**Background**

We supply small appliances to a large household-goods maker, which sells them under its own name and reopens the price every year. It wants a round floor-wiping robot for small flats with hard floors. The buyers want the daily dust gone without setting up an app, a dock or a charger. They will run it for about half an hour a day.

**Goals**

- It wanders over the floor by itself and frees itself at walls and furniture.
- It wipes a strip at least 140 mm wide in one pass, at 0.1 to 0.35 m/s.
- One press on top starts it and another stops it.
- The wipe is thrown away when dirty and changed without tools.
- It runs 4 hours on one set of household dry cells.
- It lasts two years.

**Constraints**

- Volume: 200,000 a year.
- Size: at most 260 mm across and 60 mm high, to pass under furniture.
- Mass: at most 450 g with cells.
- Supply: 4.5 V nominal from cells to IEC 60086, sold in any supermarket; 1.8 W while wiping.
- Floors: tile, laminate and sealed wood, dry and dusty, with edges up to 1 mm high.
- Handling: people will lift it, and will shove it along the floor while it is switched off, with up to 10 N at the wheels. Neither may damage it.
- Safety: the cells may be reached only with a tool. A blocked drive must not overheat.
- Cost: at most EUR 5 ex works, with cells and one wipe. The customer expects about 3% less each year, so the cost must not hang on parts that only one source can deliver.

---

**What the floor and the hand ask**

While wiping, the drive only has to pull the wipe along. At a wall it must turn the robot away. The hardest load is the shove by hand: 10 N at the tyres, against a drive that may not turn back. Lengths below are in mm, with z up from the floor and y forward from the middle.

**1. Turning away from a wall without sensing it**

Two motors with bump switches and a controller would steer well. They add a motor, a processor and its software to a EUR 5 product, so the price rules them out. I use one motor and two driven wheels on a carrier that swivels freely. The vertical spindle drives the axle through a pinion and a crown gear. When the robot is blocked the tyres slip, the crown gear walks round the pinion, and the carrier points elsewhere.

The motor stays fixed to the body. On the carrier, its leads would wind up, since the carrier turns without end.

**2. Four hours from cells under 450 g**

1.8 W at 4.5 V is 0.4 A, so four hours need 1.6 Ah.

- Three AAA cells hold about 1 Ah and last 2.5 hours.
- Three C cells weigh about 200 g and bring the robot to some 530 g.
- Three AA cells weigh 69 g and should just reach four hours.

The AA cells lie side by side under the middle, at 15 pitch for a largest diameter of 14.5.

**3. A drive that fits under 60 mm**

A size 130 brushed motor is cheap and has many makers. Standing shaft down on the gearbox floor it would need 27 (gearbox floor) + 9 (shaft) + 25 (can) + 3 (tags) + 2 (shell) = 66. Lying down, with a worm on its shaft, it keeps the gearbox lid at 43.6.

The worm gives 30:1 in one mesh, and crown gear and pinion give 16/10, so the train is 48:1. On fresh cells, 11,000 rpm / 48 on 24 mm tyres gives 0.29 m/s. I expect 0.15 m/s at 3.3 V.

**4. Torque at the spindle and at the swivel**

I estimate 2.3 N on the driven tyres and a worm efficiency of 48%.

| | Working | mN m |
|---|---|---|
| Motor, rated | 0.7 × 30 × 0.48 | 10 |
| Motor, stalled | 2.4 × 30 × 0.48 | 35 |
| Wiping | 0.44 N × 12 / 1.6 | 3.3 |
| Tyres slipping at a wall | 2.3 N × 0.8 × 12 / 1.6 | 14 |

The wall asks more than the rated torque, but only for a moment if the carrier turns away.

The carrier's neck turns in a tower 13.5 long and bears the weight on an acetal washer. Counting only the 1.84 N at the floor, the tower's ends carry about 5.0 and 3.2 N. At a friction of 0.1 they resist with 8.2 × 2.8 × 0.1 = 2.3 mN m, and the washer adds 0.9. That leaves most of the 14 mN m for turning. Run dry, the friction triples, so neck and washer are greased.

**5. A shove against a locked train**

10 N at the tyres puts 10 × 12 / 7.1 = 17 N on one crown tooth. The tooth is 1.4 wide, about 2.4 thick at its foot and 1.7 high, so it bends at about 22 MPa, which acetal bears. The PA6 pinion's tooth, 1.27 thick at its foot and 1.8 high, bends at about 80 MPa if only the 1.4 in mesh carries, and moist PA6 yields at about 50. The pinion needs a stronger material, such as brass. A slip clutch would be one more part to pay for, so there is none.

The 3 mm steel axle overhangs its bearing by 4 to the wheel's middle. A hand pressing 50 N on one wheel gives 50 × 4 / 2.65 = 75 MPa.

**6. Wiping without robbing the tyres of grip**

A wiping plate towed behind the body would make it 230 + 44 = 274 long, over the limit. The pad therefore lies under the rear of the disc, as a segment 164 wide and 44 deep. If its front edge lay at y = -75 instead of -62, it would be only 137 wide.

It sits behind the two idlers. Its push on the floor then tips weight onto the drive wheels; ahead of the idlers it would lift weight off them. The pad is a soft wadding 5 thick under a base 4 above the floor, so it is squeezed by 1. I take 0.2 kPa for that: 5,300 mm² × 0.2 kPa = 1.1 N, which drags with about 0.44 N. Self-adhesive hook tape in shallow recesses holds it, and the user peels it off.

**7. Clearing tile edges**

The base stands 4 above the floor and the carrier's cover 3.5. Apart from wheels, idlers and pad, the lowest spot is the trough in the cover under the crown gear, at 2.35. That clears a 1 mm edge. Climbing it from rest takes a tyre friction of tan(23.6° + 10.8°) = 0.68, which a harder tyre must still give in dust.

**8. Cells behind a screw that is opened some 90 times**

Half an hour a day for two years is 365 hours, or about 90 cell changes. A thread formed in ABS would wear out, so the door's M2.5 screw runs in a steel nut. The nut is keyed in a socket in the base, under a heat-staked lip that takes the screwdriver's push.

**9. One button, one fuse**

The motor draws 1.3 A when stalled and the latching switch is rated 0.5 A. A transistor therefore carries the motor current, and the switch only its gate. A resettable fuse holds 0.5 A and trips at 0.9 A. It may miss a jam: slipping tyres draw about 1.3 × 14 / 35 = 0.5 A, and a stall on cells at 3.3 V 1.3 × 2.5 / 3.7 = 0.88 A. A series diode blocks a set of cells fitted backwards.

The cells' leads plug into a JST XH socket and the motor's into a smaller JST PH one, so they can't be swapped. No lead crosses a moving joint.

**Making it at 200,000 a year**

- Shell, base, panel, inlay, button, door, gearbox, idlers and hoods: moulded ABS. Shell and base have 2 mm walls and open without slides. The panel needs two slides for its hooks, and the button is bright plated.
- Carrier, cover, gearbox lid and washer: moulded acetal, because each of them is a bearing. This saves bushes and ball bearings.
- Worm and, until a stronger one is chosen, pinion in PA6, worm wheel and crown gear in acetal: moulded, so that nylon runs on acetal.
- Wheels: moulded acetal, with two slides for the tyre groove. Tyres: moulded TPE.
- Spindle and axle: 3 mm cold-heading steel, knurled where gears and wheels are pressed on, nickel plated.
- Contacts: stamped steel, nickel plated. Springs: coiled spring steel.
- Board: single-sided FR4. Pad: die cut from the roll.
- Bought: motor, capacitor, fuse, diodes and transistor (the last three not modelled yet), switch, sockets and plugs, cells, hook tape, idler pins, nut and screws. They are catalogue types, but the motor is ordered with a knurled shaft.

**Putting it together**

1. Press crown gear and wheels on the axle, and stretch on the tyres.
2. Press the pinion on the spindle and pass it up through the carrier. Grease the neck, then add washer and gearbox.
3. Press on the worm wheel, with an anvil under the spindle's foot. The axle must wait until then, as it would block the anvil.
4. Lay in the axle and screw on the cover.
5. Press the worm on the motor, solder on its capacitor, lay the motor in and screw on the lid.
6. Stake the door nut into the base. Fit idlers, hoods, contacts, leads and board.
7. Screw in the drive, plug in the leads and press on the button.
8. Close the shell, with panel and inlay fitted, by six screws from below.
9. Fit cells, door, hook tape and pad.

For service, with the pad peeled off, the six screws open the robot and three more release the whole drive.

**Check against the brief**

| Target | Verdict |
|---|---|
| 260 across, 60 high | Met: 230 over the bumper strips, 50 over the button |
| 450 g | Met as drawn: 400 g by calculation, with 50 g left for floor feelers |
| Strip of 140 | Met: 164 when it runs straight |
| 0.1 to 0.35 m/s | To be tested; 0.15 to 0.29 expected |
| 4.5 V, 1.8 W, 4 hours | 4.5 V met by three LR6 cells to IEC 60086; draw and running time to be tested |
| Frees itself at walls | To be tested; doubtful on floors with good grip |
| Edges of 1 mm | Clearance met, 2.35; climbing to be tested on dusty floors |
| Shove of 10 N, lifting | Shove doubtful with the pinion as drawn; both to be tested with a stronger one |
| One press starts and stops | Met: latching switch |
| Wipe changed without tools | Met |
| Cells only with a tool | Met: screwed door |
| Blocked drive | To be tested; 1.3 A is above the fuse's trip current but 0.88 A is not, so the motor needs a thermal cut-out unless its heat at that current proves harmless |
| Two years | To be tested; brushes and plain bearings decide, and a brush life of 365 hours must be agreed with the motor's maker |
| EUR 5 | Not costed, nor is the yearly 3%, and second sources are still to be named; served by one motor, catalogue parts, no controller and no ball bearings, but the floor feelers and the stronger pinion come on top |

Weak spots, all still open:

- Nothing senses a stair, so the user must block it off. As a falling robot could hit someone, floor feelers round the rim must stop it at the edge, though their switches add to the cost.
- On floors with good grip the robot may scrub along a wall instead of leaving it, since the carrier turns only once a tyre slips. The tyres need a harder TPE that slips sooner, though it may climb edges less well.
- The swivel depends on its grease: dry, it takes 9.6 of the 14 mN m. The grease must be shown to last 365 hours, or the neck needs a dry-running bush.
- The diode does not protect against a single reversed cell, which the other two could charge until it bursts. Only the lips over the contacts' edges keep it off: they reach 1.8 in from the bay's end and the plus contact's dimple 1.1, so the cell's flat end should stop 0.7 short, less than the height of a nub, and still 0.25 if the plate stands off the wall by its play in the slot, which the draft widens from 0.3 at the top to 0.45 at the cell's middle; cells of several makes must be tried the wrong way round before release.

The model that follows has no feelers, chosen tyre or stronger pinion yet. All three hold up its release until they are costed and tried: at a stair from all sides, against walls, over 1 mm edges on all three floors, and under a shove of 10 N.

design.py (build123d, millimetres) builds the pieces and their assembly, and ends with product, the parts list, where each made piece names the folder of its shop programs. Its other words: bodies: what moves as one, the first standing still; joins: how the copies of a body hold; joints: a tree, each at 0 in the pose drawn; holds_by: the pair that keeps a setting, or hand, or load; loose: taken away before the rest moves; stops: copies that meet at the end of a range; couples: gears, screws, belts and cables; followers: pushed along until they touch; rolls: how it runs on the floor; cables: drawn only; order: each copy with the way it comes from, and how far; show: about six seconds of the product at work; along: threaded on before the wire is fixed; pushed: stays until it is moved on; yearly: how many are made in a year; spec: the ratings, loads, sizes and flows of such a product; turn: leaves its place by turning; drives: what moves each axis; tools: tool points with their payload. Part 1 of 2:

FILE: design.py
"""Round bump-and-go floor-wiping robot: one motor, a swivelling two-wheel carrier and a disposable pad."""
import functools
import math

from build123d import *


WALL = 2  # shell and base
THIN = 1.5  # inner mouldings
RIB = 1.1
DRAFT = 1  # degrees
FINE_DRAFT = 0.6  # on ribs and in bores
ROOT_R = THIN / 2  # inside corners between walls
RIB_ROOT_R = WALL / 4  # at the foot of a rib
SMALL_ROOT_R = 0.3  # where a mating piece lies close by

# Shell
BUMPER_R = 115
BUMPER_ARC = 41.4  # each of the four smooth strips
BUMPER_TOP = 24.5
NICK_Y, NICK_W, NICK_DEPTH = 9.8, 1, 0.5  # two small notches in the skirt, over the left strip
SEAM_Z = 14
SKIRT_R = 113.5
GRIP_R = 114.6  # edge ribs
GRIP_W = 3.4
GRIP_PITCH = 4  # degrees
GRIP_FIRST = 3  # degrees from +x
GRIP_TOP = 24
BAND_R = 101  # inner edge of the rim bands
BAND_RISE = 1.2
BAND_PROUD = 0.6  # over the skirt in the gaps
GAP_OUTER = 20.4  # between the bands at the skirt
GAP_INNER = 24.4
GAP_CORNER = 3.5
SHOULDER = 14  # radius
RING_Z = 40.6  # sunk ring at the deck's foot
RING_SLOPE = 12  # degrees
DECK_R = 94.2
DECK_Z = 47  # crown
DECK_SPHERE = 990
BLEND = 0.5
RIPPLE_END_R = 91.8
RIPPLE_DEPTH, RIPPLE_DEEPEN = 0.5, 0.12  # a flute is so deep, plus this share of its width
RIPPLE_LAND = 0.7
RIPPLE_LINES = [  # right half of the four lines that bound the three flutes, from the centre line out
    [(0, -68), (20, -63.5), (35.5, -50), (47, -30), (52.5, -5), (54.5, 20), (56, 40), (61.5, 60), (71, 78)],
    [(0, -71.5), (21, -66), (39, -52), (52, -32.5), (60.5, -10), (64.5, 10), (69, 30), (78.5, 48), (90, 60)],
    [(0, -74.5), (22, -69.5), (41.5, -56), (58, -36.5), (69, -15), (74.5, 0), (80, 15), (88.5, 25), (99, 33)],
    [(0, -78.5), (23, -73.5), (44.5, -60), (63, -40), (76, -20), (83.5, -10), (94.5, -1.5), (103, 2), (112, 4)],
]
CRESCENT_DROP = 0.6  # the field behind the last flute
INLAY_R = (84, 90.2)
INLAY_END = [(83.4, -11), (90, -4.8)]  # its slanted end follows the last flute
INLAY_T = 1.2
INLAY_SINK = 1
VESTIGE = 0.6  # room for what is left of a gate
INLAY_GATE, INLAY_GATE_D = (0, -88.2), 3.2  # a level land under the inlay, over a pocket in the shell
OVAL_SPAN = 70  # between the centres of the oval's ends; the near one is the button
FRAME_R = 27.8
FRAME_RISE = 1.5
PANEL_R = 25.5
PANEL_T = 1.6
PANEL_PLAY = 0.3
GATE_TAB_W, GATE_TAB_T, GATE_TAB_H = 3.6, 1, 1.4  # under the panel's near end, in a slot of the shell's ledge
PANEL_BACKING, BACKING_Y = 0.5, (22, 54)  # thicker where it spans the window
WINDOW_R = 22.5  # under the panel
CATCH_Z = 39.5  # lower edge of the window's curb
HOOK_Y = (4, 65)
HOOK_W, HOOK_T, HOOK_BARB, HOOK_NOSE, HOOK_PLAY = 6, 1.1, 0.7, 2.2, 0.25
DISH_R = 18.4
DISH_SINK, DISH_RISE = 0.5, 0.4
BUTTON_D = 21
BUTTON_TOP = 50
BUTTON_CROWN = 0.9
BUTTON_PLAY = 0.5
BUTTON_FLANGE_D, BUTTON_FLANGE_Z, BUTTON_FLANGE_T = 24.6, 43.1, 1.2
BUTTON_LIFT = 0.8  # over the flange, so that the switch always comes right out
LAP_R, LAP_H, LAP_PLAY = 112.4, 2, 0.3  # half lap between shell and base

# Screws: thread-forming pan heads, with two diameters of full thread in the plastic
CASE_SCREW = (2.6, 10)
SMALL_SCREW = (2.3, 8)
CASE_PILOT, CASE_CLEAR, CASE_BOSS, CASE_BORE = 2.1, 2.9, 5.5, 5.8
PILOT, CLEAR, BOSS, BORE = 1.8, 2.6, 4.6, 5.2
PILOT_DEPTH = 7.2
SPIGOT, SPIGOT_PLAY = 0.8, 0.25  # a boss enters its mate so far
CASE_SCREW_R, CASE_BOSS_Z, CASE_PILOT_DEPTH = 104, 29, 9.2
CASE_ANGLES = range(0, 360, 60)
DOOR_THREAD, DOOR_SCREW_L, DOOR_HEAD = 2.5, 6, (5, 2.1)  # ISO 7045, in a nut behind the base's wall since it is opened often
NUT_FLATS, NUT_H = 5, 2  # ISO 4032
NUT_PLAY, NUT_BOSS, NUT_SINK = 0.1, 8.6, 1.5  # its socket keys it, and is moulded with a rim that stands over it
NUT_LIP_T, NUT_LIP_BORE = 1, 3.5  # that rim is heat-staked into a lip, which takes the driver's push on the nut

# Base
UNDER_Z = 4  # floor clearance
FLOOR_Z = UNDER_Z + WALL
FOOT_ROUND = 5
RIB_Z = FLOOR_Z + 4
WELL_RIB_ANGLE = 58  # where the two front ribs leave the well
DRIVE_Y = 56  # swivel axis
WELL_R, WELL_TOP = 26.5, 25.5
MOUNT_R, MOUNT_ANGLES = 34, (90, 195, 345)  # gearbox screws about the swivel
MOUNT_EAR, MOUNT_RIB = 9.6, 5  # width of the gearbox's ears, height of their ribs

# Battery bay for three AA cells (IEC LR6, 14.5 x 50.5 at most)
CELL_D, CELL_L, CELL_NUB_D, CELL_NUB = 14.3, 50.3, 5.1, 1.2
CELL_PITCH, CELL_Z, CRADLE_D = 15, 13.1, 14.7
BAY_X, BAY_Y, BAY_TOP = 28.5, 22.6, 20.5  # half length, half width and ceiling
ROOF_Z = BAY_TOP + THIN
CRADLE_X = 14
CONTACT_T, CONTACT_H, CONTACT_W, CONTACT_CORNER = 0.4, 14.8, 11, 1.5
CONTACT_SLOT, CONTACT_LIP, CONTACT_PLAY = 0.7, 1.1, 0.4
DIMPLE_D, DIMPLE_H = 2.6, 0.7
TAG_W, TAG_L, TAG_HOLE = 3.2, 7, 1.2  # solder tag
TAB_L, FOLD_R = 4, 0.2  # the bridges' short tag; all are folded over the bay's wall
SPRING_D, SPRING_WIRE, SPRING_COILS, SPRING_FREE = 5, 0.45, 4, 9
SPRING_L = 2 * (BAY_X - CONTACT_T) - DIMPLE_H - CELL_L
DOOR_X, DOOR_Y, DOOR_T, DOOR_PLAY = 30.6, 24.6, 1.6, 0.3
SCALLOP_W, SCALLOP_L, SCALLOP_R = 16, 8, 6  # room for a fingertip beside the first cell
DOOR_TAB, DOOR_END = 22, -45  # width and end of the tab that covers the scallop
NOTCH, NOTCH_Y, NOTCH_TOP = (10, 4.2), DOOR_END - 0.9, 7  # a nail gets under the tab's end here
DOOR_SCREW = (0, -38)
DOOR_LUG, DOOR_LUG_Z = 8.8, 7.8
NUT_Z = DOOR_LUG_Z + THIN
NUT_TOP = NUT_Z + NUT_H
NUT_MOUTH = NUT_TOP + NUT_SINK
TONGUE_X, TONGUE_W, TONGUE_L, TONGUE_T, TONGUE_PLAY = 18, 7, 2.8, 1.2, 0.25

# Gear train, 48 : 1, greased
WORM_MODULE, CROWN_MODULE, PRESSURE_ANGLE, BACKLASH = 0.5, 0.8, 20, 0.1
WHEEL_TEETH, PINION_TEETH, CROWN_TEETH = 30, 10, 16
PINION_SHIFT = 0.3
WORM_D, WORM_L, WORM_START = 5, 10, 3  # pitch diameter, length, distance from the can
WORM_X = (WORM_D + WORM_MODULE * WHEEL_TEETH) / 2
WHEEL_FACE, WHEEL_HUB = 3, 4
CUP_BORE, CUP_WALL = 10, 1.4  # the worm wheel is a cup, and its teeth hang round the top of the swivel's tower
PINION_Z, PINION_FACE = 15.6, 4.5  # it is pressed on flush with the spindle's foot
CROWN_R = (6.4, 7.8)
CROWN_RIM, CROWN_WEB = CROWN_R[1] + 0.15, 1.5
CROWN_ROOT = CROWN_MODULE * (PINION_TEETH / 2 + PINION_SHIFT + 1.25)  # from the pinion's axis
SHAFT_D, HUB_D = 3, 6  # spindle and axle
PIN_D = 2  # motor shaft and idler pins
PRESS_FIT, RUN_FIT = 0.06, 0.15  # every pressed bore sits on a knurl, whose crests stand 0.05 proud and pass the running bores
PRESS_BORE, RUN_BORE = SHAFT_D - PRESS_FIT, SHAFT_D + RUN_FIT
WORM_BORE, PIN_BORE = PIN_D - PRESS_FIT, PIN_D + RUN_FIT
SHAFT_CHAMFER = 0.3
SPINDLE_L, AXLE_L = 28, 40
END_PLAY = 0.25  # of the axle; crown gear and wheels are pressed on to a gauge

# Motor, size 130
MOTOR_D, MOTOR_FLATS, MOTOR_L, MOTOR_CAP = 20.1, 15.1, 25, 5
MOTOR_BOSS_D, MOTOR_BOSS_H, MOTOR_SHAFT_L = 6.1, 1.6, 9
MOTOR_TAG_X, MOTOR_TAG_W, MOTOR_TAG_L = 6.6, 2, 3
MOTOR_FRONT = -10  # from the swivel
MOTOR_Z = WELL_TOP + THIN + MOTOR_FLATS / 2
DISC_D, DISC_T, DISC_LEAD, DISC_BACK = 4.5, 2.2, 0.5, 5  # ceramic capacitor

# Gearbox, about the swivel
GEAR_FLOOR = WELL_TOP + THIN
LID_CEILING = MOTOR_Z + MOTOR_FLATS / 2
MOTOR_ROOM = (WORM_X, MOTOR_FRONT - MOTOR_L / 2), (MOTOR_D + 0.3, MOTOR_L + 0.2)  # centre and size
GEAR_ROOM = (4, 0), (25.2, 17.2)
LID_SPOTS = [(-6, -24), (26, -17), (0, 14.5)]
LID_EAR = 7
ROOM_CORNER = 0.9
CRADLE_LEDGE = 1.2  # the floor runs on past the motor's cradle, under its root
SADDLES = (4, 16)  # behind the motor's front

# Carrier and wheels
TYRE_D, TYRE_W, TYRE_CROWN, TYRE_STRETCH = 24, 4, 1, 0.8
AXLE_Z = TYRE_D / 2
WHEEL_W, WHEEL_GROOVE_D, WHEEL_FLANGE_D = 6, 20, 21.4
WHEEL_X = (AXLE_L - WHEEL_W) / 2
CARRIER_D, CARRIER_UNDER, CARRIER_RIM = 50, 3.5, 9
CARRIER_TOP = 22.5
CHAMBER, CHEEK = (22, 17), 2  # round the crown gear; its end walls are the axle's bearings, and its roof is as thick
HOUSING = (CHAMBER[0] + 2 * CHEEK, CHAMBER[1] + 2 * THIN)
BLISTER_PLAY, BLISTER_WALL = 0.5, 1.2  # in the cover, under the crown gear
CARRIER_BOSS_H = 7.5
CARRIER_SPOTS = [(0, -16), (0, 16)]

# Swivel: the carrier's neck runs in the gearbox's tower, 13.5 long, and bears on its foot through a washer. Both are greased.
WASHER_D, WASHER_T = 9, 1
JOURNAL_FOOT, JOURNAL_TOP = CARRIER_TOP + WASHER_T, 37
NECK_D, NECK_TOP = 5.5, JOURNAL_TOP + 0.1  # neck and bore have the same draft
JOURNAL_D = NECK_D + RUN_FIT
TOWER_D, TOWER_RIB = 8.4, 3.5
SPINDLE_SEAT = 25  # the spindle bears in the neck up to here, next to the pinion, and in the lid
HUB_Z, LID_PLAY = NECK_TOP + 0.1, 0.4  # foot of the worm wheel's hub, and the room over it

# Idlers
IDLER_D, IDLER_W, IDLER_HUB_D, IDLER_RIM, IDLER_ROUND = 22, 8, 5, 2.2, 1
IDLER_X, IDLER_Y, IDLER_Z = 62, -46, IDLER_D / 2
IDLER_SLOT = (10, 25)
IDLER_PLAY, THRUST_Z = 0.25, IDLER_Z - 3  # the hub runs between two pads, which keep the rim and its gate off the slot's walls
PIN_SEAT_W = PIN_BORE + 2.4
PIN_L = 14  # ISO 2338 2 x 14
HOOD_Z = IDLER_Z + PIN_D / 2
HOOD_SPOTS = [(0, -17.6), (0, 17.6)]

# Pad. The base's flat underside backs all of it, and the idlers set its squeeze: the wadding gives 20% at 0.2 kPa, or 1.1 N.
# It lies behind the idlers, so its load adds to the tyres': they keep 56% of the weight or more, even if a stiff pad lifts the idlers.
PAD_R, PAD_FRONT, PAD_CORNER = 106, -62, 4
PAD_SQUEEZE = 1
PAD_T = UNDER_Z + PAD_SQUEEZE
PAD_MIDDLE = -80
TAPE_W, TAPE_T, TAPE_SINK, TAPE_PLAY = 10, 1, 0.5, 0.3  # the tape lies in recesses, and only its hooks stand out into the pad
STRIP_L, STRIP_Y = 150, PAD_FRONT - 1 - TAPE_W / 2
PATCH_L, PATCH_R, PATCH_ANGLES = 30, PAD_R - 2 - TAPE_W / 2, (-18.5, 0, 18.5)  # along the rear edge, in degrees from -y

# Switch board
BOARD, BOARD_T, BOARD_CORNER, BOARD_TOP = (46, 26), 1.6, 2, 30
BOARD_Z = BOARD_TOP - BOARD_T
BOARD_SPOTS = [(-10, 0), (10, 0)]
SWITCH_W, SWITCH_H, SWITCH_OUT, SWITCH_STEM, SWITCH_TRAVEL = 8.5, 8.2, 12.5, 3.3, 2.5
SWITCH_PINS = [(x, y) for y in (2.5, -2.5) for x in (-2.5, 0, 2.5)]
STEM_GRIP, STEM_PLAY, CRUSH_W, CRUSH = 1.5, 0.1, 0.6, 0.1  # four crush ribs in the button bite the stem so deep
SOCKET_X, SOCKET_FLOOR = 18, 1.5
# Two series, so that the leads can't be swapped: the cells' plug is larger than the motor's socket
SOCKET, SOCKET_H, SOCKET_PITCH, PLUG_TOP = (4.5, 5.9), 6, 2, 8  # JST PH, two ways, for the motor
XH_SOCKET, XH_H, XH_PITCH, XH_TOP = (5.75, 7.4), 7, 2.5, 9.8  # JST XH, two ways, for the cells
LEAD_HOLE, XH_HOLE, DIODE_HOLE = 0.9, 1, 1.1
PART_PADS = {"F1": [(-19, -8), (-13.9, -9.2)], "D1": [(5, -9), (15.16, -9)]}  # pins 1 and 2
WIRE_D = 1.2  # 26 AWG
ROOF_RIB = 4  # under the board's posts
CLIP_Y, CLIP_Z, CLIP_W = -18, ROOF_Z + 1.8, WIRE_D - 0.2  # a notch in each rib pinches the plus lead


def tan(degrees):
    return math.tan(math.radians(degrees))


def polar(r, degrees):
    return r * math.cos(math.radians(degrees)), r * math.sin(math.radians(degrees))


CASE_SPOTS = [polar(CASE_SCREW_R, a) for a in CASE_ANGLES]
CENTRE = [(0, 0)]


def column(spots, d, root, tip, mode=Mode.ADD, draft=FINE_DRAFT):
    """Round bosses or cored holes along z: d across at the tip, wider by the draft at the root."""
    height = abs(tip - root)
    radii = d / 2 + height * tan(draft), d / 2
    with Locations(*[(x, y, (root + tip) / 2) for x, y in spots]):
        if draft:
            Cone(*(radii if tip > root else radii[::-1]), height, mode=mode)
        else:
            Cylinder(d / 2, height, mode=mode)


def lead_in(spots, d, mouth, way, size=0.3):
    """Chamfers the mouth of holes that run from there up (way 1) or down (-1)."""
    column(spots, d - 0.2, mouth, mouth + way * (size + 0.1), Mode.SUBTRACT, 45)


def drafted(sketch, root, tip, draft=DRAFT):
    """The sketch, of its own size at z = root, drawn up or down to z = tip and narrowing on the way."""
    start = Plane((0, 0, root), z_dir=(0, 0, math.copysign(1, tip - root)))
    solid = Solid.extrude(sketch.face().moved(Location((0, 0, root))), (0, 0, tip - root))
    return solid.draft([f for f in solid.faces() if abs(f.normal_at().Z) < 0.5], start, draft) if draft else solid


def slab(at, size, root, tip, r=0, turn=0, draft=FINE_DRAFT):
    """A drafted wall, block or pocket with corners of radius r, of the given size at its tip."""
    grow = abs(tip - root) * tan(draft)
    with BuildSketch() as plan:
        with Locations(at):
            if r:
                RectangleRounded(size[0] + 2 * grow, size[1] + 2 * grow, r + grow, rotation=turn)
            else:
                Rectangle(size[0] + 2 * grow, size[1] + 2 * grow, rotation=turn)
    return drafted(plan.sketch, root, tip, draft)


def web(a, b, root, tip, thickness=RIB):
    """A drafted rib from a to b."""
    middle = (a[0] + b[0]) / 2, (a[1] + b[1]) / 2
    return slab(middle, (math.dist(a, b), thickness), root, tip, turn=math.degrees(math.atan2(b[1] - a[1], b[0] - a[0])))


def roots(part, z, way=1):
    """The inside corners in which walls, ribs and bosses leave the level z, upward (way 1) or downward (-1)."""
    level = set(part.faces().filter_by(Plane.XY).filter_by_position(Axis.Z, z - 0.01, z + 0.01).edges())
    return part.faces().filter_by(lambda f: way * (f.center().Z - z) > 0.01).edges().filter_by(lambda e: e in level)


def footed(body, floor, radius=ROOT_R):
    """A wall, rib or boss that stands on z = floor, with a fillet round its foot."""
    plate = Solid.make_box(4 * BUMPER_R, 4 * BUMPER_R, 1, Plane((-2 * BUMPER_R, -2 * BUMPER_R, floor - 1)))
    standing = plate.fuse(body)
    return standing.fillet(radius, roots(standing, floor)).cut(plate)


def posts(spots, d, floor, tip):
    """Round bosses with a fillet at the foot, d across at the tip."""
    with BuildPart(mode=Mode.PRIVATE) as post:
        column(CENTRE, d, floor, tip)
    boss = footed(post.part, floor)
    return [boss.moved(Location(at)) for at in spots]


def rounded_at(body, z, radius=ROOT_R):
    """A block, or the room for a pocket, with its edges on the level z rounded."""
    return body.fillet(radius, body.edges().filter_by_position(Axis.Z, z - 0.01, z + 0.01))


def turned(points, rounds=()):
    """A body of revolution about z from (r, z) corners; rounds lists (corner number, radius)."""
    with BuildPart() as body:
        with BuildSketch(Plane.XZ) as section:
            with BuildLine():
                Polyline(*points, close=True)
            make_face()
            for k, radius in rounds:
                fillet(section.vertices().sort_by_distance((*points[k], 0))[0], radius)
        revolve(axis=Axis.Z)
    return body.part


def oval(r):
    with BuildSketch() as plan:
        with Locations((0, OVAL_SPAN / 2)):
            SlotCenterToCenter(OVAL_SPAN, 2 * r, rotation=90)
    return plan.sketch


def deck_z(r):
    return DECK_Z - DECK_SPHERE + math.sqrt(DECK_SPHERE ** 2 - r ** 2)


def dome(lift, r=BAND_R, bottom=RING_Z - SHOULDER):
    """What lies under the deck's sphere, lifted by so much."""
    with BuildPart() as body:
        with BuildSketch(Plane.XZ):
            with BuildLine():
                ThreePointArc(*[(x, deck_z(x) + lift) for x in (0, r / 2, r)])
                Polyline((r, deck_z(r) + lift), (r, bottom), (0, bottom), (0, DECK_Z + lift))
            make_face()
        revolve(axis=Axis.Z)
    return body.part


def ripple_rows(k):
    """Points of the k-th ripple line from its left end to its right, with one more between each two."""
    half = RIPPLE_LINES[k]
    points = [(-x, y, 0) for x, y in half[:0:-1]] + [(x, y, 0) for x, y in half]
    line = Edge.make_spline(points, parameters=list(range(len(points)))).geom_adaptor()
    return [Vector(line.Value(i / 2)) for i in range(2 * len(points) - 1)]


@functools.cache
def flute(k):
    """The scoop of the k-th ripple: a shallow bow lofted between its two lines."""
    sections = []
    for a, b in zip(ripple_rows(k), ripple_rows(k + 1)):
        land = (b - a).normalized() * RIPPLE_LAND / 2
        a, b = (Vector(p.X, p.Y, deck_z(p.length)) for p in (a + land * bool(k), b - land * 1.2))
        middle, half, depth = (a + b) / 2, (b - a) / 2, Vector(0, 0, RIPPLE_DEPTH + RIPPLE_DEEPEN * (b - a).length)
        over = 1.25  # the bow runs on above the deck
        left, right = (middle + half * s * over + depth * (over ** 2 - 1) for s in (-1, 1))
        sections.append(Wire([Edge.make_bezier(left, middle - depth * (over ** 2 + 1), right), Edge.make_line(right, left)]))
    return Solid.make_loft(sections)


def crescent(lift):
    """The room above the sunk field behind the last flute."""
    edge = ripple_rows(3)[2:-2]
    with BuildPart() as field:
        with BuildSketch(Plane.XY.offset(RING_Z + lift + 0.3)):
            with BuildLine():
                Spline(*edge)
                Polyline(edge[-1], (edge[-1].X, -BUMPER_R), (edge[0].X, -BUMPER_R), edge[0])
            make_face()
        extrude(amount=10)
        add(dome(lift - CRESCENT_DROP), mode=Mode.SUBTRACT)
    return field.part


def inlay_body(grow, low, high):
    """The arc, wider by grow all round, between two heights over the crescent."""
    (x0, y0), (x1, y1) = INLAY_END
    dx, dy = x1 - x0, y1 - y0
    shift = grow * math.hypot(dx, dy) / dx
    inner, outer = INLAY_R[0] - grow, INLAY_R[1] + grow
    section = [(r, deck_z(r) - CRESCENT_DROP + h) for r, h in ((inner, low), (outer, low), (outer, high), (inner, high))]
    with BuildPart() as arc:
        add(turned(section).rotate(Axis.Z, 90))
        with BuildSketch():
            right = [(x1 + dx, -BUMPER_R), (x1 + dx, y1 + dy + shift), (x0 - dx, y0 - dy + shift)]
            Polygon(*right, *[(-x, y) for x, y in right[::-1]], align=None)
        extrude(amount=BUTTON_TOP, mode=Mode.INTERSECT)
    return arc.part


def shoulder(inset, rise, skirt_r, radius, bottom):
    """Skirt, shoulder and ring as one body of revolution."""
    ring = lambda r: RING_Z + rise - inset - (r - DECK_R) * tan(RING_SLOPE)
    skirt = lambda z: skirt_r - inset - (z - SEAM_Z) * tan(DRAFT)
    corner = skirt(ring(skirt_r))
    flat = DECK_R - 3
    return turned([(0, bottom), (skirt(bottom), bottom), (corner, ring(corner)), (flat, ring(flat)), (0, ring(flat))], [(2, radius - inset)])


def rim_band(inset, bottom):
    """The raised band on the +x side."""
    near, far = BAND_R + inset, BUMPER_R + 3
    edge = lambda y: inset + (GAP_INNER + (GAP_OUTER - GAP_INNER) * (y - BAND_R) / (SKIRT_R - BAND_R)) / 2
    with BuildPart() as band:
        with BuildSketch(Plane.XY.offset(bottom - 1)) as plan:
            side = [(edge(far), far), (edge(DECK_R), DECK_R)]
            Polygon((far, -far), (far, far), *side, *[(x, -y) for x, y in side[::-1]], align=None)
            Circle(near, mode=Mode.SUBTRACT)
            fillet([v for v in plan.vertices() if abs(math.hypot(v.X, v.Y) - near) < 0.01], GAP_CORNER - inset)
        extrude(amount=BUTTON_TOP)
        add(shoulder(inset, BAND_RISE, SKIRT_R, SHOULDER - 1, bottom).rotate(Axis.Z, 90), mode=Mode.INTERSECT)
        if not inset:
            fillet([e for e in band.edges() if e.bounding_box().min.Z > BUMPER_TOP or e.bounding_box().max.Z > bottom + 1 and math.hypot(e.center().X, e.center().Y) > GRIP_R - 2], BLEND)
    return band.part


def bumper_strip(inset, bottom):
    """The smooth strip on the +x side."""
    half = BUMPER_ARC / 2 - math.degrees(inset / BUMPER_R)
    inner, outer = SKIRT_R - 5, BUMPER_R - inset
    with BuildSketch() as plan:
        with BuildLine():
            ThreePointArc(polar(outer, -half), (outer, 0), polar(outer, half))
            Polyline(polar(outer, half), polar(inner - 8, half), polar(inner - 8, -half), polar(outer, -half))
        make_face()
    with BuildPart() as strip:
        add(drafted(plan.sketch, bottom, BUMPER_TOP - inset))
        if not inset:
            fillet(strip.edges().group_by(Axis.Z)[-1].filter_by(GeomType.CIRCLE), 1.1)
    return strip.part


@functools.cache
def shell_form(inset):
    """The shell's outside as a solid; with inset, the room under it."""
    bottom = SEAM_Z - bool(inset)
    with BuildPart() as deck:
        add(dome(-inset, DECK_R - inset).rotate(Axis.Z, 90))
        if not inset:
            fillet(deck.edges().filter_by(GeomType.CIRCLE).filter_by(Plane.XY).sort_by(Axis.Z)[-1], BLEND)
        add(crescent(-inset), mode=Mode.SUBTRACT)
    with BuildPart() as plinth:
        add(drafted(oval(FRAME_R + 0.1 - inset), RING_Z - 3, BUTTON_TOP))
        add(dome(-inset - 0.2 if inset else FRAME_RISE), mode=Mode.INTERSECT)
        if not inset:
            fillet(plinth.faces().sort_by(Axis.Z)[-1].outer_wire().edges(), BLEND)
    with BuildPart() as form:
        add(shoulder(inset, 0, SKIRT_R - BAND_PROUD, SHOULDER, bottom))
        add(deck.part)
        add(plinth.part)
        with PolarLocations(0, 2):
            add(rim_band(inset, bottom))
        with PolarLocations(0, 4):
            add(bumper_strip(inset, bottom))
        for k in range(3):
            with BuildPart(mode=Mode.SUBTRACT):
                add(flute(k).moved(Location((0, 0, -inset))))
                column(CENTRE, 2 * (RIPPLE_END_R + inset), BUTTON_TOP + 2, RING_Z - 2 * WALL, Mode.INTERSECT, DRAFT)
        add(inlay_body(1.4 if inset else 0.1, -INLAY_SINK - inset, 1 - inset), mode=Mode.SUBTRACT)
        if not inset:
            with BuildPart(mode=Mode.PRIVATE) as grip:
                add(slab((GRIP_R - 1.7, 0), (3, GRIP_W - 0.3), SEAM_Z, GRIP_TOP, 0.7, draft=DRAFT))
                fillet(grip.edges().group_by(Axis.Z)[-1], 0.6)
            add([grip.part.rotate(Axis.Z, a) for a in range(GRIP_FIRST, 360, GRIP_PITCH) if BUMPER_ARC / 2 < a % 90 < 90 - BUMPER_ARC / 2])
            nick_x = NICK_DEPTH - math.sqrt(SKIRT_R ** 2 - NICK_Y ** 2) + (BUMPER_TOP - SEAM_Z) * tan(DRAFT)
            add([slab((nick_x - 1, y), (2, NICK_W), RING_Z, BUMPER_TOP + 0.1, 0.3, draft=DRAFT) for y in (-NICK_Y, NICK_Y)], mode=Mode.SUBTRACT)
    return form.part


INLAY_FOOT = deck_z(INLAY_R[1]) - CRESCENT_DROP - INLAY_SINK
LEDGE_Z = deck_z(PANEL_R) + FRAME_RISE - PANEL_T  # under the panel's near end


def gate_slot():
    """The slot for the panel's gate tab; it runs on under the frame, where it leaves room for the gate's vestige."""
    inner, outer = PANEL_R - GATE_TAB_T - PANEL_PLAY, PANEL_R + PANEL_PLAY + VESTIGE
    return slab((0, -(inner + outer) / 2), (GATE_TAB_W + 1, outer - inner), LEDGE_Z - WALL - 0.5, LEDGE_Z + 0.1, 0.4, draft=3)


def make_shell():
    with BuildPart() as room:
        add(shell_form(WALL))
        column(CENTRE, 2 * LAP_R + LAP_PLAY, SEAM_Z - 1, SEAM_Z + LAP_H + 0.2, draft=0)
        column(CASE_SPOTS, CASE_BOSS, BUTTON_TOP, CASE_BOSS_Z, Mode.SUBTRACT)  # screw bosses
        add([web(polar(CASE_SCREW_R, a), polar(BUMPER_R, a), BUTTON_TOP, CASE_BOSS_Z + 2, RIB - 0.2) for a in CASE_ANGLES], mode=Mode.SUBTRACT)
        add(drafted(oval(WINDOW_R + THIN), BUTTON_TOP, CATCH_Z), mode=Mode.SUBTRACT)  # curb that the panel's hooks catch under
    with BuildPart() as pocket:
        add(drafted(oval(PANEL_R + PANEL_PLAY + 0.1), BUTTON_TOP, RING_Z))
        add(dome(FRAME_RISE - PANEL_T), mode=Mode.SUBTRACT)
    with BuildPart() as shell:
        add(shell_form(0))
        add(room.part, mode=Mode.SUBTRACT)
        add(pocket.part, mode=Mode.SUBTRACT)
        add(drafted(oval(WINDOW_R + 0.1), BUTTON_TOP, CATCH_Z - 0.1, FINE_DRAFT), mode=Mode.SUBTRACT)
        add(gate_slot(), mode=Mode.SUBTRACT)
        column([INLAY_GATE], INLAY_GATE_D + 0.6, INLAY_FOOT + INLAY_SINK, INLAY_FOOT - VESTIGE, Mode.SUBTRACT, DRAFT)
        column(CASE_SPOTS, CASE_PILOT - 0.1, CASE_BOSS_Z, CASE_BOSS_Z + CASE_PILOT_DEPTH, Mode.SUBTRACT)
        lead_in(CASE_SPOTS, CASE_PILOT + 0.1, CASE_BOSS_Z, 1)
    return shell.part


def make_inlay():
    """Tinted arc; its fine grid is an etched texture"""
    with BuildPart() as inlay:
        add(inlay_body(0, -INLAY_SINK, INLAY_T - INLAY_SINK))
        column([INLAY_GATE], INLAY_GATE_D, INLAY_FOOT + INLAY_T / 2, INLAY_FOOT, draft=10)
    return inlay.part


def hook_flat(y):
    return round(deck_z(math.hypot(WINDOW_R, y - HOOK_W / 2)) + 0.05, 1)


def make_panel():
    bore = BUTTON_D / 2 + BUTTON_PLAY
    top = lambda r: deck_z(r) + FRAME_RISE
    collar_z = BUTTON_FLANGE_Z + BUTTON_FLANGE_T + BUTTON_LIFT
    hook_x, catch = WINDOW_R - 0.15, CATCH_Z - HOOK_PLAY
    floor, crest = top(DISH_R) - DISH_SINK, top(bore) + DISH_RISE  # the ring is sunk at its edge and rises to the button
    with BuildPart() as panel:
        with BuildSketch(Plane.XZ):
            with BuildLine():
                upper = [(r, top(r)) for r in (DISH_R, BAND_R / 2, BAND_R)]
                lower = [(r, top(r) - PANEL_T) for r in (DISH_R + 2, BAND_R / 2, BAND_R)]
                ThreePointArc(*upper)
                ThreePointArc(*lower)
                Line(upper[-1], lower[-1])
                ring = [(DISH_R - 0.05, floor), (DISH_R - 0.4, floor), (bore + 0.4, crest), (bore, crest - 0.2)]
                collar = [(bore + 0.05, collar_z + 0.3), (bore + 0.35, collar_z), (bore + 1.3, collar_z), (bore + 1.4, crest - PANEL_T - 0.2)]  # guides the button
                Polyline(upper[0], *ring, *collar, (DISH_R + 0.6, floor - PANEL_T), lower[0])
            make_face()
        revolve(axis=Axis.Z)
        add(slab((0, -PANEL_R), (GATE_TAB_W, 2 * GATE_TAB_T), LEDGE_Z + PANEL_T / 2, LEDGE_Z - GATE_TAB_H, 0.3))  # takes the gate out of the seam
        add(drafted(oval(PANEL_R + 0.1), RING_Z, BUTTON_TOP), mode=Mode.INTERSECT)
        fillet(panel.faces().filter_by(GeomType.SPHERE).sort_by(Axis.Z)[-1].outer_wire().edges(), BLEND)
        with BuildPart():  # backing
            add(slab((0, sum(BACKING_Y) / 2), (2 * WINDOW_R - 4, BACKING_Y[1] - BACKING_Y[0]), BUTTON_TOP, RING_Z, 4))
            add(dome(FRAME_RISE - PANEL_T / 2).rotate(Axis.Z, 180), mode=Mode.INTERSECT)
            add(dome(FRAME_RISE - PANEL_T - PANEL_BACKING), mode=Mode.SUBTRACT)
        for side in (-1, 1):  # snap hooks, each with a flat beside it for the mould's slide
            for y in HOOK_Y:
                add(slab((side * PANEL_R, y), (2 * (PANEL_R - hook_x) + 1, HOOK_W + 1), CATCH_Z, hook_flat(y), draft=0), mode=Mode.SUBTRACT)
                root = hook_flat(y) + 0.2
                add(slab((side * (hook_x - HOOK_T / 2), y), (HOOK_T - 0.1, HOOK_W), root, CATCH_Z - HOOK_NOSE))
                with BuildSketch(Plane.XZ.offset(-y)):
                    barb = [(hook_x - 0.5, catch), (hook_x + HOOK_BARB, catch), (hook_x + HOOK_BARB, catch - 0.4), (hook_x - 0.2, CATCH_Z - HOOK_NOSE + 0.1), (hook_x - 0.5, CATCH_Z - HOOK_NOSE + 0.1)]
                    Polygon(*[(side * x, z) for x, z in barb][::-side], align=None)
                extrude(amount=HOOK_W / 2 - 0.2, both=True)
    return panel.part


def make_button():
    r, edge = BUTTON_D / 2, BUTTON_TOP - BUTTON_CROWN
    flange_top = BUTTON_FLANGE_Z + BUTTON_FLANGE_T
    stem_top = BOARD_TOP + SWITCH_OUT
    with BuildPart() as button:
        with BuildSketch(Plane.XZ) as section:
            with BuildLine():
                TangentArc((0, BUTTON_TOP), (r - 0.1, edge), tangent=(1, 0))
                Polyline((r - 0.1, edge), (r, flange_top), (BUTTON_FLANGE_D / 2, flange_top), (BUTTON_FLANGE_D / 2, BUTTON_FLANGE_Z), (r - THIN, BUTTON_FLANGE_Z), (r - THIN - 0.1, edge - THIN + 0.2))
                TangentArc((0, BUTTON_TOP - THIN), (r - THIN - 0.1, edge - THIN + 0.2), tangent=(1, 0))
                Line((0, BUTTON_TOP - THIN), (0, BUTTON_TOP))
            make_face()
            fillet(section.vertices().sort_by_distance((r, edge, 0))[0], BLEND)
        revolve(axis=Axis.Z)
        mouth, socket = stem_top - STEM_GRIP, SWITCH_STEM + 2 * STEM_PLAY
        add(slab((0, 0), (socket + 2, socket + 2), BUTTON_TOP - 1, mouth, 0.8))  # post on the switch's square stem
        add(slab((0, 0), (socket, socket), mouth, stem_top, draft=0), mode=Mode.SUBTRACT)
        with PolarLocations(0, 4):
            add(slab((SWITCH_STEM / 2 - CRUSH + 0.25, 0), (0.5, CRUSH_W), mouth, stem_top, draft=0))
        add(slab((0, 0), (SWITCH_STEM - 0.5, SWITCH_STEM - 0.5), mouth, mouth + 0.5, draft=45), mode=Mode.SUBTRACT)
        with PolarLocations(0, 4):  # cored out, leaving a cross that the stem's top bears on
            add(slab((1.1, 1.1), (1.15, 1.15), stem_top, BUTTON_TOP - THIN), mode=Mode.SUBTRACT)
    return button.part


def moved_spots(spots, x, y):
    return [(x + u, y + v) for u, v in spots]


MOUNT_SPOTS = [polar(MOUNT_R, a) for a in MOUNT_ANGLES]
IDLER_SPOTS = [(-IDLER_X, IDLER_Y), (IDLER_X, IDLER_Y)]
PATCH_SPOTS = [(polar(PATCH_R, a - 90), a) for a in PATCH_ANGLES]  # middle and turn
BRIDGE_W = CONTACT_W + CELL_PITCH
CONTACT_SEATS = [(side, side * y, w) for side in (-1, 1) for y, w in ((-CELL_PITCH, CONTACT_W), (CELL_PITCH / 2, BRIDGE_W))]  # end of the bay, middle, width


def pin_along(axis, at, d, length, mode=Mode.ADD):
    with Locations(at):
        Cylinder(d / 2, length, rotation={"x": (0, 90, 0), "y": (90, 0, 0)}[axis], mode=mode)


def door_plan(grow):
    with BuildSketch() as plan:
        RectangleRounded(2 * (DOOR_X + grow), 2 * (DOOR_Y + grow), 2 + grow)
        with Locations((0, DOOR_END / 2)):
            SlotOverall(2 * grow - DOOR_END, DOOR_TAB + 2 * grow, rotation=90)
    return plan.sketch


def scallop(grow, root, tip):
    return slab((0, -BAY_Y), (SCALLOP_W + 2 * grow, 2 * (SCALLOP_L + grow)), root, tip, SCALLOP_R + grow)


def nail_notch(grow, root):
    return slab((0, NOTCH_Y), [v + 2 * grow for v in NOTCH], root, NOTCH_TOP + grow, 1 + grow)


def nut_socket():
    """The room for the door's nut, with a lead-in."""
    with BuildSketch() as plan:
        RegularPolygon(NUT_FLATS / 2 + NUT_PLAY, 6, major_radius=False)
    with BuildPart() as socket:
        add(drafted(plan.sketch, NUT_Z, NUT_MOUTH, -FINE_DRAFT))
        column(CENTRE, NUT_FLATS - 0.4, NUT_MOUTH, NUT_MOUTH - 0.9, draft=45)
    return socket.part


def battery_bay():
    """The room for cells and contacts, open downward."""
    with BuildPart() as bay:
        inner = BAY_X - CONTACT_SLOT - CONTACT_LIP
        add(slab((0, 0), (2 * inner, 2 * BAY_Y), UNDER_Z, BAY_TOP, ROOM_CORNER))
        add(scallop(0, UNDER_Z, BAY_TOP))
        fillet(bay.edges().group_by(Axis.Z)[-1], ROOT_R)
        for side, y, w in CONTACT_SEATS:
            add(slab((side * (BAY_X - CONTACT_SLOT / 2), y), (CONTACT_SLOT, w + CONTACT_PLAY), UNDER_Z, BAY_TOP))
            add(slab((side * (BAY_X - 1.5), y), (2.4, w - 2), UNDER_Z, BAY_TOP))
        with BuildPart(mode=Mode.SUBTRACT):
            add([slab((x, 0), (RIB - 0.1, 2 * BAY_Y + 1), BAY_TOP + 0.5, CELL_Z + 2.5) for x in (-CRADLE_X, CRADLE_X)])
            for k in (-1, 0, 1):
                pin_along("x", (0, k * CELL_PITCH, CELL_Z), CRADLE_D, 2 * BAY_X, Mode.SUBTRACT)
    return bay.part


def idler_slot(at, grow=0):
    """The room for an idler, larger by grow all round, less the two pads that its hub runs against."""
    pad = IDLER_SLOT[0] - IDLER_W - 2 * (IDLER_PLAY + grow), PIN_SEAT_W - 2 * grow
    with BuildPart() as room:
        add(slab(at, [v + 2 * grow for v in IDLER_SLOT], UNDER_Z, HOOD_Z, 0.6 + grow))
        add([slab((at[0] + s * IDLER_SLOT[0] / 2, at[1]), pad, HOOD_Z, THRUST_Z + grow, 0.4) for s in (-1, 1)], mode=Mode.SUBTRACT)
    return room.part


def bay_walls(root):
    """The outside of the battery bay, from root to its roof."""
    lean = (ROOF_Z - root) * tan(FINE_DRAFT)
    with BuildSketch() as plan:
        RectangleRounded(2 * (BAY_X + THIN + lean), 2 * (BAY_Y + THIN + lean), ROOM_CORNER + THIN)
        with Locations((0, -BAY_Y)):
            RectangleRounded(SCALLOP_W + 2 * (THIN + lean), 2 * (SCALLOP_L + THIN + lean), SCALLOP_R + THIN + lean)
        offset(amount=THIN)  # out and back again, which rounds the two inside corners
        offset(amount=-THIN)
    return drafted(plan.sketch, root, ROOF_Z, FINE_DRAFT)


def make_base(staked=True):
    """Tray with wheel well, battery bay, idler slots, the pad's seat and screw towers"""
    lean = (SEAM_Z - UNDER_Z) * tan(DRAFT)
    lip_out, lip_in, lip_top = LAP_R - LAP_PLAY / 2, SKIRT_R - 2.2, SEAM_Z + LAP_H
    well = [(0, DRIVE_Y)]
    mounts = moved_spots(MOUNT_SPOTS, 0, DRIVE_Y)
    hood_screws = [spot for x, y in IDLER_SPOTS for spot in moved_spots(HOOD_SPOTS, x, y)]
    curb_z = UNDER_Z + DOOR_T + WALL
    with BuildPart() as base:
        outside = [(0, UNDER_Z), (SKIRT_R - lean, UNDER_Z), (SKIRT_R, SEAM_Z), (lip_out, SEAM_Z), (lip_out, lip_top - 0.3), (lip_out - 0.3, lip_top)]
        add(turned([*outside, (lip_in, lip_top), (lip_in - lean, FLOOR_Z), (0, FLOOR_Z)], [(1, FOOT_ROUND), (7, FOOT_ROUND - WALL)]))
        # Towers for the case screws, tied to the rim, and the floor's ribs
        add(posts(CASE_SPOTS, CASE_BORE + 2 * THIN, FLOOR_Z, CASE_BOSS_Z + SPIGOT + 0.4))
        add([web(polar(CASE_SCREW_R, a), polar(lip_in + 0.6, a), FLOOR_Z, SEAM_Z - 1) for a in CASE_ANGLES])
        at_well = moved_spots([polar(WELL_R - 0.5, a) for a in (WELL_RIB_ANGLE, 180 - WELL_RIB_ANGLE)], 0, DRIVE_Y)
        starts = [(BAY_X, 0), *at_well, (-BAY_X, 0), (-CRADLE_X, -BAY_Y), (CRADLE_X, -BAY_Y)]
        ribs = [*zip(starts, CASE_SPOTS), *zip(CASE_SPOTS[::2], CASE_SPOTS[1::2])]
        add([footed(web(a, b, FLOOR_Z, RIB_Z), FLOOR_Z, RIB_ROOT_R) for a, b in ribs])
        # Wheel well and the gearbox's bosses
        add([web((0, DRIVE_Y), spot, FLOOR_Z, WELL_TOP - 2) for spot in mounts])
        add(posts(well, 2 * (WELL_R + THIN), FLOOR_Z, WELL_TOP))
        column(mounts, BOSS + 0.4, FLOOR_Z, WELL_TOP)
        add(posts(mounts, BOSS + 2.4, FLOOR_Z, WELL_TOP - PILOT_DEPTH))
        # Battery bay with the board's posts and their ribs on its roof
        add(footed(drafted(door_plan(DOOR_PLAY + THIN), FLOOR_Z, curb_z, FINE_DRAFT), FLOOR_Z, RIB_ROOT_R))
        add(footed(bay_walls(curb_z), curb_z))
        add(nail_notch(THIN, FLOOR_Z))
        column([DOOR_SCREW], DOOR_LUG + 2 * THIN, FLOOR_Z, NUT_Z)
        column([DOOR_SCREW], NUT_BOSS, NUT_Z, NUT_MOUTH)
        add(posts(BOARD_SPOTS, BOSS, ROOF_Z, BOARD_Z))
        add([web((x, -BAY_Y - 1), (x, BAY_Y + 1), ROOF_Z, ROOF_Z + ROOF_RIB, THIN - 0.1) for x, y in BOARD_SPOTS])
        with BuildSketch(Plane.YZ):  # the ribs slope down under the motor's cradle
            Polygon((BAY_Y - 8, ROOF_Z + ROOF_RIB + 0.1), (BAY_Y + 1.2, ROOF_Z + 1), (BAY_Y + 1.2, ROOF_Z + ROOF_RIB + 0.1), align=None)
        extrude(amount=CRADLE_X, both=True, mode=Mode.SUBTRACT)
        add([slab((x, CLIP_Y), (2 * THIN, CLIP_W), ROOF_Z + ROOF_RIB, CLIP_Z - WIRE_D, draft=0) for x, y in BOARD_SPOTS], mode=Mode.SUBTRACT)
        # Curbs, pin seats and bosses for the idlers
        add([footed(slab(at, [v + 2 * THIN for v in IDLER_SLOT], FLOOR_Z, HOOD_Z, 2), FLOOR_Z) for at in IDLER_SPOTS])
        add([slab(at, (PIN_L + 2.8, PIN_SEAT_W), FLOOR_Z, HOOD_Z, 0.8) for at in IDLER_SPOTS])
        add([web(*moved_spots(HOOD_SPOTS, *at), FLOOR_Z, HOOD_Z - 0.5, 2) for at in IDLER_SPOTS])
        add(posts(hood_screws, BOSS, FLOOR_Z, HOOD_Z + SPIGOT))
        # Recesses for the hook tape
        for (at, turn), length in [(((0, STRIP_Y), 0), STRIP_L), *[(spot, PATCH_L) for spot in PATCH_SPOTS]]:
            add(slab(at, (length + 2 * TAPE_PLAY, TAPE_W + 2 * TAPE_PLAY), UNDER_Z, UNDER_Z + TAPE_SINK, 2, turn), mode=Mode.SUBTRACT)
        # Openings from below
        column(well, 2 * WELL_R, UNDER_Z, WELL_TOP, Mode.SUBTRACT)
        lead_in(well, 2 * WELL_R + 0.2, WELL_TOP, -1)
        column(CASE_SPOTS, CASE_BORE, UNDER_Z, CASE_BOSS_Z - WALL, Mode.SUBTRACT)
        column(mounts, BOSS - 0.4, UNDER_Z, WELL_TOP - PILOT_DEPTH - THIN, Mode.SUBTRACT)
        add(battery_bay(), mode=Mode.SUBTRACT)
        add(drafted(door_plan(DOOR_PLAY), UNDER_Z, UNDER_Z + DOOR_T, 0), mode=Mode.SUBTRACT)
        column([DOOR_SCREW], DOOR_LUG + 0.3, UNDER_Z, DOOR_LUG_Z, Mode.SUBTRACT)
        column([DOOR_SCREW], CASE_CLEAR, DOOR_LUG_Z, NUT_Z, Mode.SUBTRACT, 0)
        add(nail_notch(0, UNDER_Z), mode=Mode.SUBTRACT)
        for x in (-TONGUE_X, TONGUE_X):
            add(slab((x, DOOR_Y - 1.4), (TONGUE_W + 0.6, 3.4), UNDER_Z, curb_z + 0.4, draft=0), mode=Mode.SUBTRACT)
            add(slab((x, DOOR_Y + 2), (TONGUE_W + 0.6, 4), curb_z + 0.4, FLOOR_Z, draft=0), mode=Mode.SUBTRACT)
        for side, y, w in CONTACT_SEATS:
            add(slab((side * (BAY_X - 0.55), y), (1.1, TAG_W + 0.8), BAY_TOP - 1, ROOF_Z, draft=0), mode=Mode.SUBTRACT)
        add([idler_slot(at) for at in IDLER_SPOTS], mode=Mode.SUBTRACT)
        with BuildSketch(*[Plane.YZ.offset(x - PIN_L / 2 - 0.2) for x, y in IDLER_SPOTS]):
            with Locations((IDLER_Y, IDLER_Z + 2)):
                SlotCenterToCenter(4, PIN_BORE, rotation=90)
        extrude(amount=PIN_L + 0.4, mode=Mode.SUBTRACT)
        # Screw holes and sockets from above
        add(nut_socket().moved(Location(DOOR_SCREW)), mode=Mode.SUBTRACT)
        column(CASE_SPOTS, CASE_CLEAR, CASE_BOSS_Z + 1, CASE_BOSS_Z - 2 * WALL, Mode.SUBTRACT, 0)
        column(CASE_SPOTS, CASE_BOSS + 2 * SPIGOT_PLAY, CASE_BOSS_Z + 2, CASE_BOSS_Z, Mode.SUBTRACT, 15)
        for spots, top, less in ((mounts, WELL_TOP, 0), (BOARD_SPOTS, BOARD_Z, 0.2), (hood_screws, HOOD_Z + SPIGOT, 0)):
            column(spots, PILOT - 0.05, top, top - PILOT_DEPTH + less, Mode.SUBTRACT)
            lead_in(spots, PILOT + 0.05, top, -1)
        if staked:  # the socket's rim, pressed down over the door's nut
            column([DOOR_SCREW], NUT_BOSS + 1, NUT_TOP, NUT_MOUTH, Mode.SUBTRACT, 0)
            column([DOOR_SCREW], NUT_BOSS, NUT_TOP, NUT_TOP + NUT_LIP_T)
            column([DOOR_SCREW], NUT_LIP_BORE, NUT_TOP + NUT_LIP_T, NUT_TOP, Mode.SUBTRACT)
    return base.part


def make_door():
    """Battery door with two tongues and a sunk screw"""
    top = UNDER_Z + DOOR_T
    with BuildPart() as door:
        add(drafted(door_plan(0), UNDER_Z, top, 0))
        column([DOOR_SCREW], DOOR_LUG - 0.4, top, DOOR_LUG_Z)
        column([DOOR_SCREW], CASE_BORE, UNDER_Z, DOOR_LUG_Z - THIN, Mode.SUBTRACT)
        column([DOOR_SCREW], CASE_CLEAR, DOOR_LUG_Z, UNDER_Z, Mode.SUBTRACT, 0)
        for x in (-TONGUE_X, TONGUE_X):
            with BuildSketch(Plane.YZ.offset(x)):
                low, high, tip = FLOOR_Z + TONGUE_PLAY, FLOOR_Z + TONGUE_PLAY + TONGUE_T, DOOR_Y + TONGUE_L
                Polygon((DOOR_Y - 2.8, top), (DOOR_Y, top), (DOOR_Y, low), (tip - 0.6, low), (tip, low + 0.3), (tip, high), (DOOR_Y - 2, high), align=None)
            extrude(amount=TONGUE_W / 2, both=True)
    return door.part


def contact_outline(width, tag):
    """Corners (x, y, radius) of a contact in the flat, with a tag of that length."""
    w, h = width / 2, CONTACT_H / 2
    right = [(w, -h, CONTACT_CORNER), (w, h, CONTACT_CORNER), (TAG_W / 2, h, 0.3), (TAG_W / 2, h + tag, 1.2)]
    return right + [(-x, y, r) for x, y, r in right[::-1]]


TAG_HOLE_Y = CONTACT_H / 2 + TAG_L - 1.8
BRIDGE_DIMPLES = [(-CELL_PITCH / 2, 0), (CELL_PITCH / 2, 0)]
FOLD_Y, FOLD_ARC = CONTACT_H / 2 + THIN + 0.03 - FOLD_R, math.pi / 2 * (FOLD_R + CONTACT_T / 2)


def flat_contact(width, dimples, tag):
    corners = contact_outline(width, tag)
    with BuildPart() as plate:
        with BuildSketch() as blank:
            Polygon(*[c[:2] for c in corners], align=None)
            for x, y, r in corners:
                fillet(blank.vertices().sort_by_distance((x, y, 0))[0], r)
            if tag == TAG_L:
                with Locations((0, TAG_HOLE_Y)):
                    Circle(TAG_HOLE / 2, mode=Mode.SUBTRACT)
        extrude(amount=CONTACT_T)
        column(dimples, DIMPLE_D, CONTACT_T, CONTACT_T + DIMPLE_H, draft=45)
        column(dimples, DIMPLE_D, 0, DIMPLE_H, Mode.SUBTRACT, 45)
    return plate.part

def folded(flat):
    """The contact as fitted, its tag bent back over the bay's wall."""
    hinge = Axis((0, FOLD_Y, -FOLD_R), (1, 0, 0))
    tag = split(flat, Plane.XZ.offset(-FOLD_Y - FOLD_ARC), Keep.BOTTOM)
    with BuildPart() as plate:
        add(flat)
        split(bisect_by=Plane.XZ.offset(-FOLD_Y))
        revolve(plate.faces().sort_by(Axis.Y)[-1], hinge.reverse(), 90)
        add(tag.moved(Location((0, -FOLD_ARC, 0))).rotate(hinge, -90))
    return plate.part


def make_end_contact():
    return folded(flat_contact(CONTACT_W, CENTRE, TAG_L))


def make_bridge_contact():
    return folded(flat_contact(BRIDGE_W, BRIDGE_DIMPLES, TAB_L))


def tube(outer, bore, length):
    return turned([(bore / 2, 0), (outer / 2, 0), (outer / 2, length), (bore / 2, length)])


def make_cell_spring():
    return tube(SPRING_D, SPRING_D - 2 * SPRING_WIRE, SPRING_L)


def tooth_half_angle(module, teeth, shift, r):
    """Half the angle that an involute tooth takes up at radius r, without backlash."""
    involute = lambda a: math.tan(a) - a
    alpha = math.radians(PRESSURE_ANGLE)
    base = module * teeth / 2 * math.cos(alpha)
    return (math.pi / 2 + 2 * shift * math.tan(alpha)) / teeth + involute(alpha) - involute(math.acos(min(base / r, 1)))


def gear_plan(module, teeth, shift, thinner):
    """A spur gear's outline, with a gap on +x."""
    pitch = module * teeth / 2
    root, tip = pitch + module * (shift - 1.25), pitch + module * (shift + 1)
    start = max(pitch * math.cos(math.radians(PRESSURE_ANGLE)), root + 0.2)
    flank = [(r, math.degrees(tooth_half_angle(module, teeth, shift, r) - thinner / 2 / pitch)) for r in (start, (start + tip) / 2, tip)]
    foot, step = flank[0][1] + 4 / pitch * (start - root), 360 / teeth
    with BuildSketch() as plan:
        with BuildLine():
            for k in range(teeth):
                middle = (k + 0.5) * step
                for side in (-1, 1):
                    points = [polar(r, middle + side * a) for r, a in flank]
                    ThreePointArc(*points)
                    Line(polar(root, middle + side * foot), points[0])
                Line(polar(tip, middle - flank[-1][1]), polar(tip, middle + flank[-1][1]))
                Line(polar(root, middle + foot), polar(root, middle + step - foot))
        make_face()
    return plan.sketch


def press_bore(low, high, d=PRESS_BORE):
    column(CENTRE, d, low, high, Mode.SUBTRACT, 0)
    lead_in(CENTRE, d, low, 1, 0.25)
    lead_in(CENTRE, d, high, -1, 0.25)


def make_worm():
    """Single start, right-handed, pressed on the motor's knurl"""
    lead = math.pi * WORM_MODULE
    root, tip = WORM_D / 2 - 1.25 * WORM_MODULE, WORM_D / 2 + WORM_MODULE
    half = lambda r: lead / 4 + BACKLASH / 2 + (r - WORM_D / 2) * tan(PRESSURE_ANGLE)
    with BuildPart() as groove:
        with BuildSketch(Plane.XZ):
            Polygon((root, -half(root)), (tip + 0.1, -half(tip + 0.1)), (tip + 0.1, half(tip + 0.1)), (root, half(root)), align=None)
        sweep(path=Edge.make_helix(lead, lead, WORM_D / 2), is_frenet=True)
    mesh = -MOTOR_FRONT - WORM_START  # a thread stands on +x here
    with BuildPart() as worm:
        add(turned([(0, 0), (root + 0.3, 0), (tip, 0.8), (tip, WORM_L - 0.8), (root + 0.3, WORM_L), (0, WORM_L)]).rotate(Axis.Z, 45))
        for k in range(-6, 3):
            add(groove.part.moved(Location((0, 0, mesh + (k + 0.5) * lead))), mode=Mode.SUBTRACT)
        press_bore(0, WORM_L, WORM_BORE)
    return worm.part


def make_worm_wheel():
    """Driven by the worm and pressed on the spindle; on a lifted robot, spindle and carrier hang from it"""
    low = HUB_Z - MOTOR_Z
    with BuildPart() as wheel:
        extrude(gear_plan(WORM_MODULE, WHEEL_TEETH, 0, BACKLASH / 2), amount=WHEEL_FACE / 2, both=True)
        column(CENTRE, CUP_BORE + 2 * CUP_WALL, WHEEL_FACE / 2, low + THIN)
        column(CENTRE, HUB_D, low + THIN, low + WHEEL_HUB)
        column(CENTRE, CUP_BORE, -WHEEL_FACE / 2, low + 0.2, Mode.SUBTRACT)
        column(CENTRE, HUB_D + 1, low + 0.2, low, draft=DRAFT)  # thrust face
        press_bore(low, low + WHEEL_HUB)
    return wheel.part


def make_pinion():
    """Pressed on the foot of the spindle"""
    with BuildPart() as pinion:
        extrude(gear_plan(CROWN_MODULE, PINION_TEETH, PINION_SHIFT, BACKLASH / 2), amount=PINION_FACE)
        press_bore(0, PINION_FACE)
    return pinion.part


def make_crown_gear():
    """Face gear; z is the distance from the pinion's axis"""
    pitch = CROWN_MODULE * PINION_TEETH / 2
    tip, root = pitch + CROWN_MODULE * (PINION_SHIFT - 0.9), CROWN_ROOT
    end = CHAMBER[0] / 2 - END_PLAY / 2
    sections = []
    for r in (CROWN_R[0], sum(CROWN_R) / 2, CROWN_R[1]):  # at each radius the tooth is the rack that rolls on the pinion there
        rolling = r * PINION_TEETH / CROWN_TEETH
        slope = math.tan(math.acos(pitch * math.cos(math.radians(PRESSURE_ANGLE)) / rolling))
        thick = math.pi * r / CROWN_TEETH - rolling * tooth_half_angle(CROWN_MODULE, PINION_TEETH, PINION_SHIFT, rolling) - BACKLASH / 2
        half = lambda z: min(max(thick + (z - rolling) * slope, 0.1), math.pi * r / CROWN_TEETH - 0.14)
        sections.append(Wire.make_polygon([(r, -half(tip), tip), (r, half(tip), tip), (r, half(root), root + 0.05), (r, -half(root), root + 0.05)]))
    tooth = Solid.make_loft(sections, ruled=True)
    with BuildPart() as crown:
        column(CENTRE, 2 * CROWN_RIM, root, root + CROWN_WEB, draft=0)
        column(CENTRE, HUB_D, root + CROWN_WEB, end)
        with PolarLocations(0, CROWN_TEETH):
            add(tooth)
        press_bore(root, end)
    return crown.part


def shaft(d, length):
    r, c = d / 2, SHAFT_CHAMFER
    return turned([(0, 0), (r - c, 0), (r, c), (r, length - c), (r - c, length), (0, length)])


def make_spindle():
    return shaft(SHAFT_D, SPINDLE_L)  # knurled under both gears


def make_axle():
    return shaft(SHAFT_D, AXLE_L)


WHEEL_INNER = HOUSING[0] / 2 + END_PLAY / 2 - WHEEL_X  # end of the hub, from the wheel's middle


def make_wheel():
    """Dished both sides, with a groove for the tyre"""
    w, g, rim = WHEEL_W / 2, TYRE_W / 2, WHEEL_GROOVE_D / 2 - 1.3
    half = [(HUB_D / 2 + 0.1, THIN / 2), (rim - 0.1, THIN / 2), (rim, w), (WHEEL_FLANGE_D / 2 - 0.3, w), (WHEEL_FLANGE_D / 2, w - 0.3), (WHEEL_FLANGE_D / 2, g + 0.05), (WHEEL_GROOVE_D / 2, g)]
    with BuildPart() as wheel:
        add(turned([(0, w), (HUB_D / 2, w), *half, *[(r, -z) for r, z in half[::-1]], (HUB_D / 2, WHEEL_INNER), (0, WHEEL_INNER)]))
        press_bore(WHEEL_INNER, w)
    return wheel.part


def make_tyre():
    """Stretched by 4% into the wheel's groove. Drawn as moulded, though it grows by 0.6 across when fitted"""
    bore, w = (WHEEL_GROOVE_D - TYRE_STRETCH) / 2, TYRE_W / 2
    return turned([(bore, -w), (TYRE_D / 2, -w), (TYRE_D / 2, w), (bore, w)], [(1, TYRE_CROWN), (2, TYRE_CROWN)])
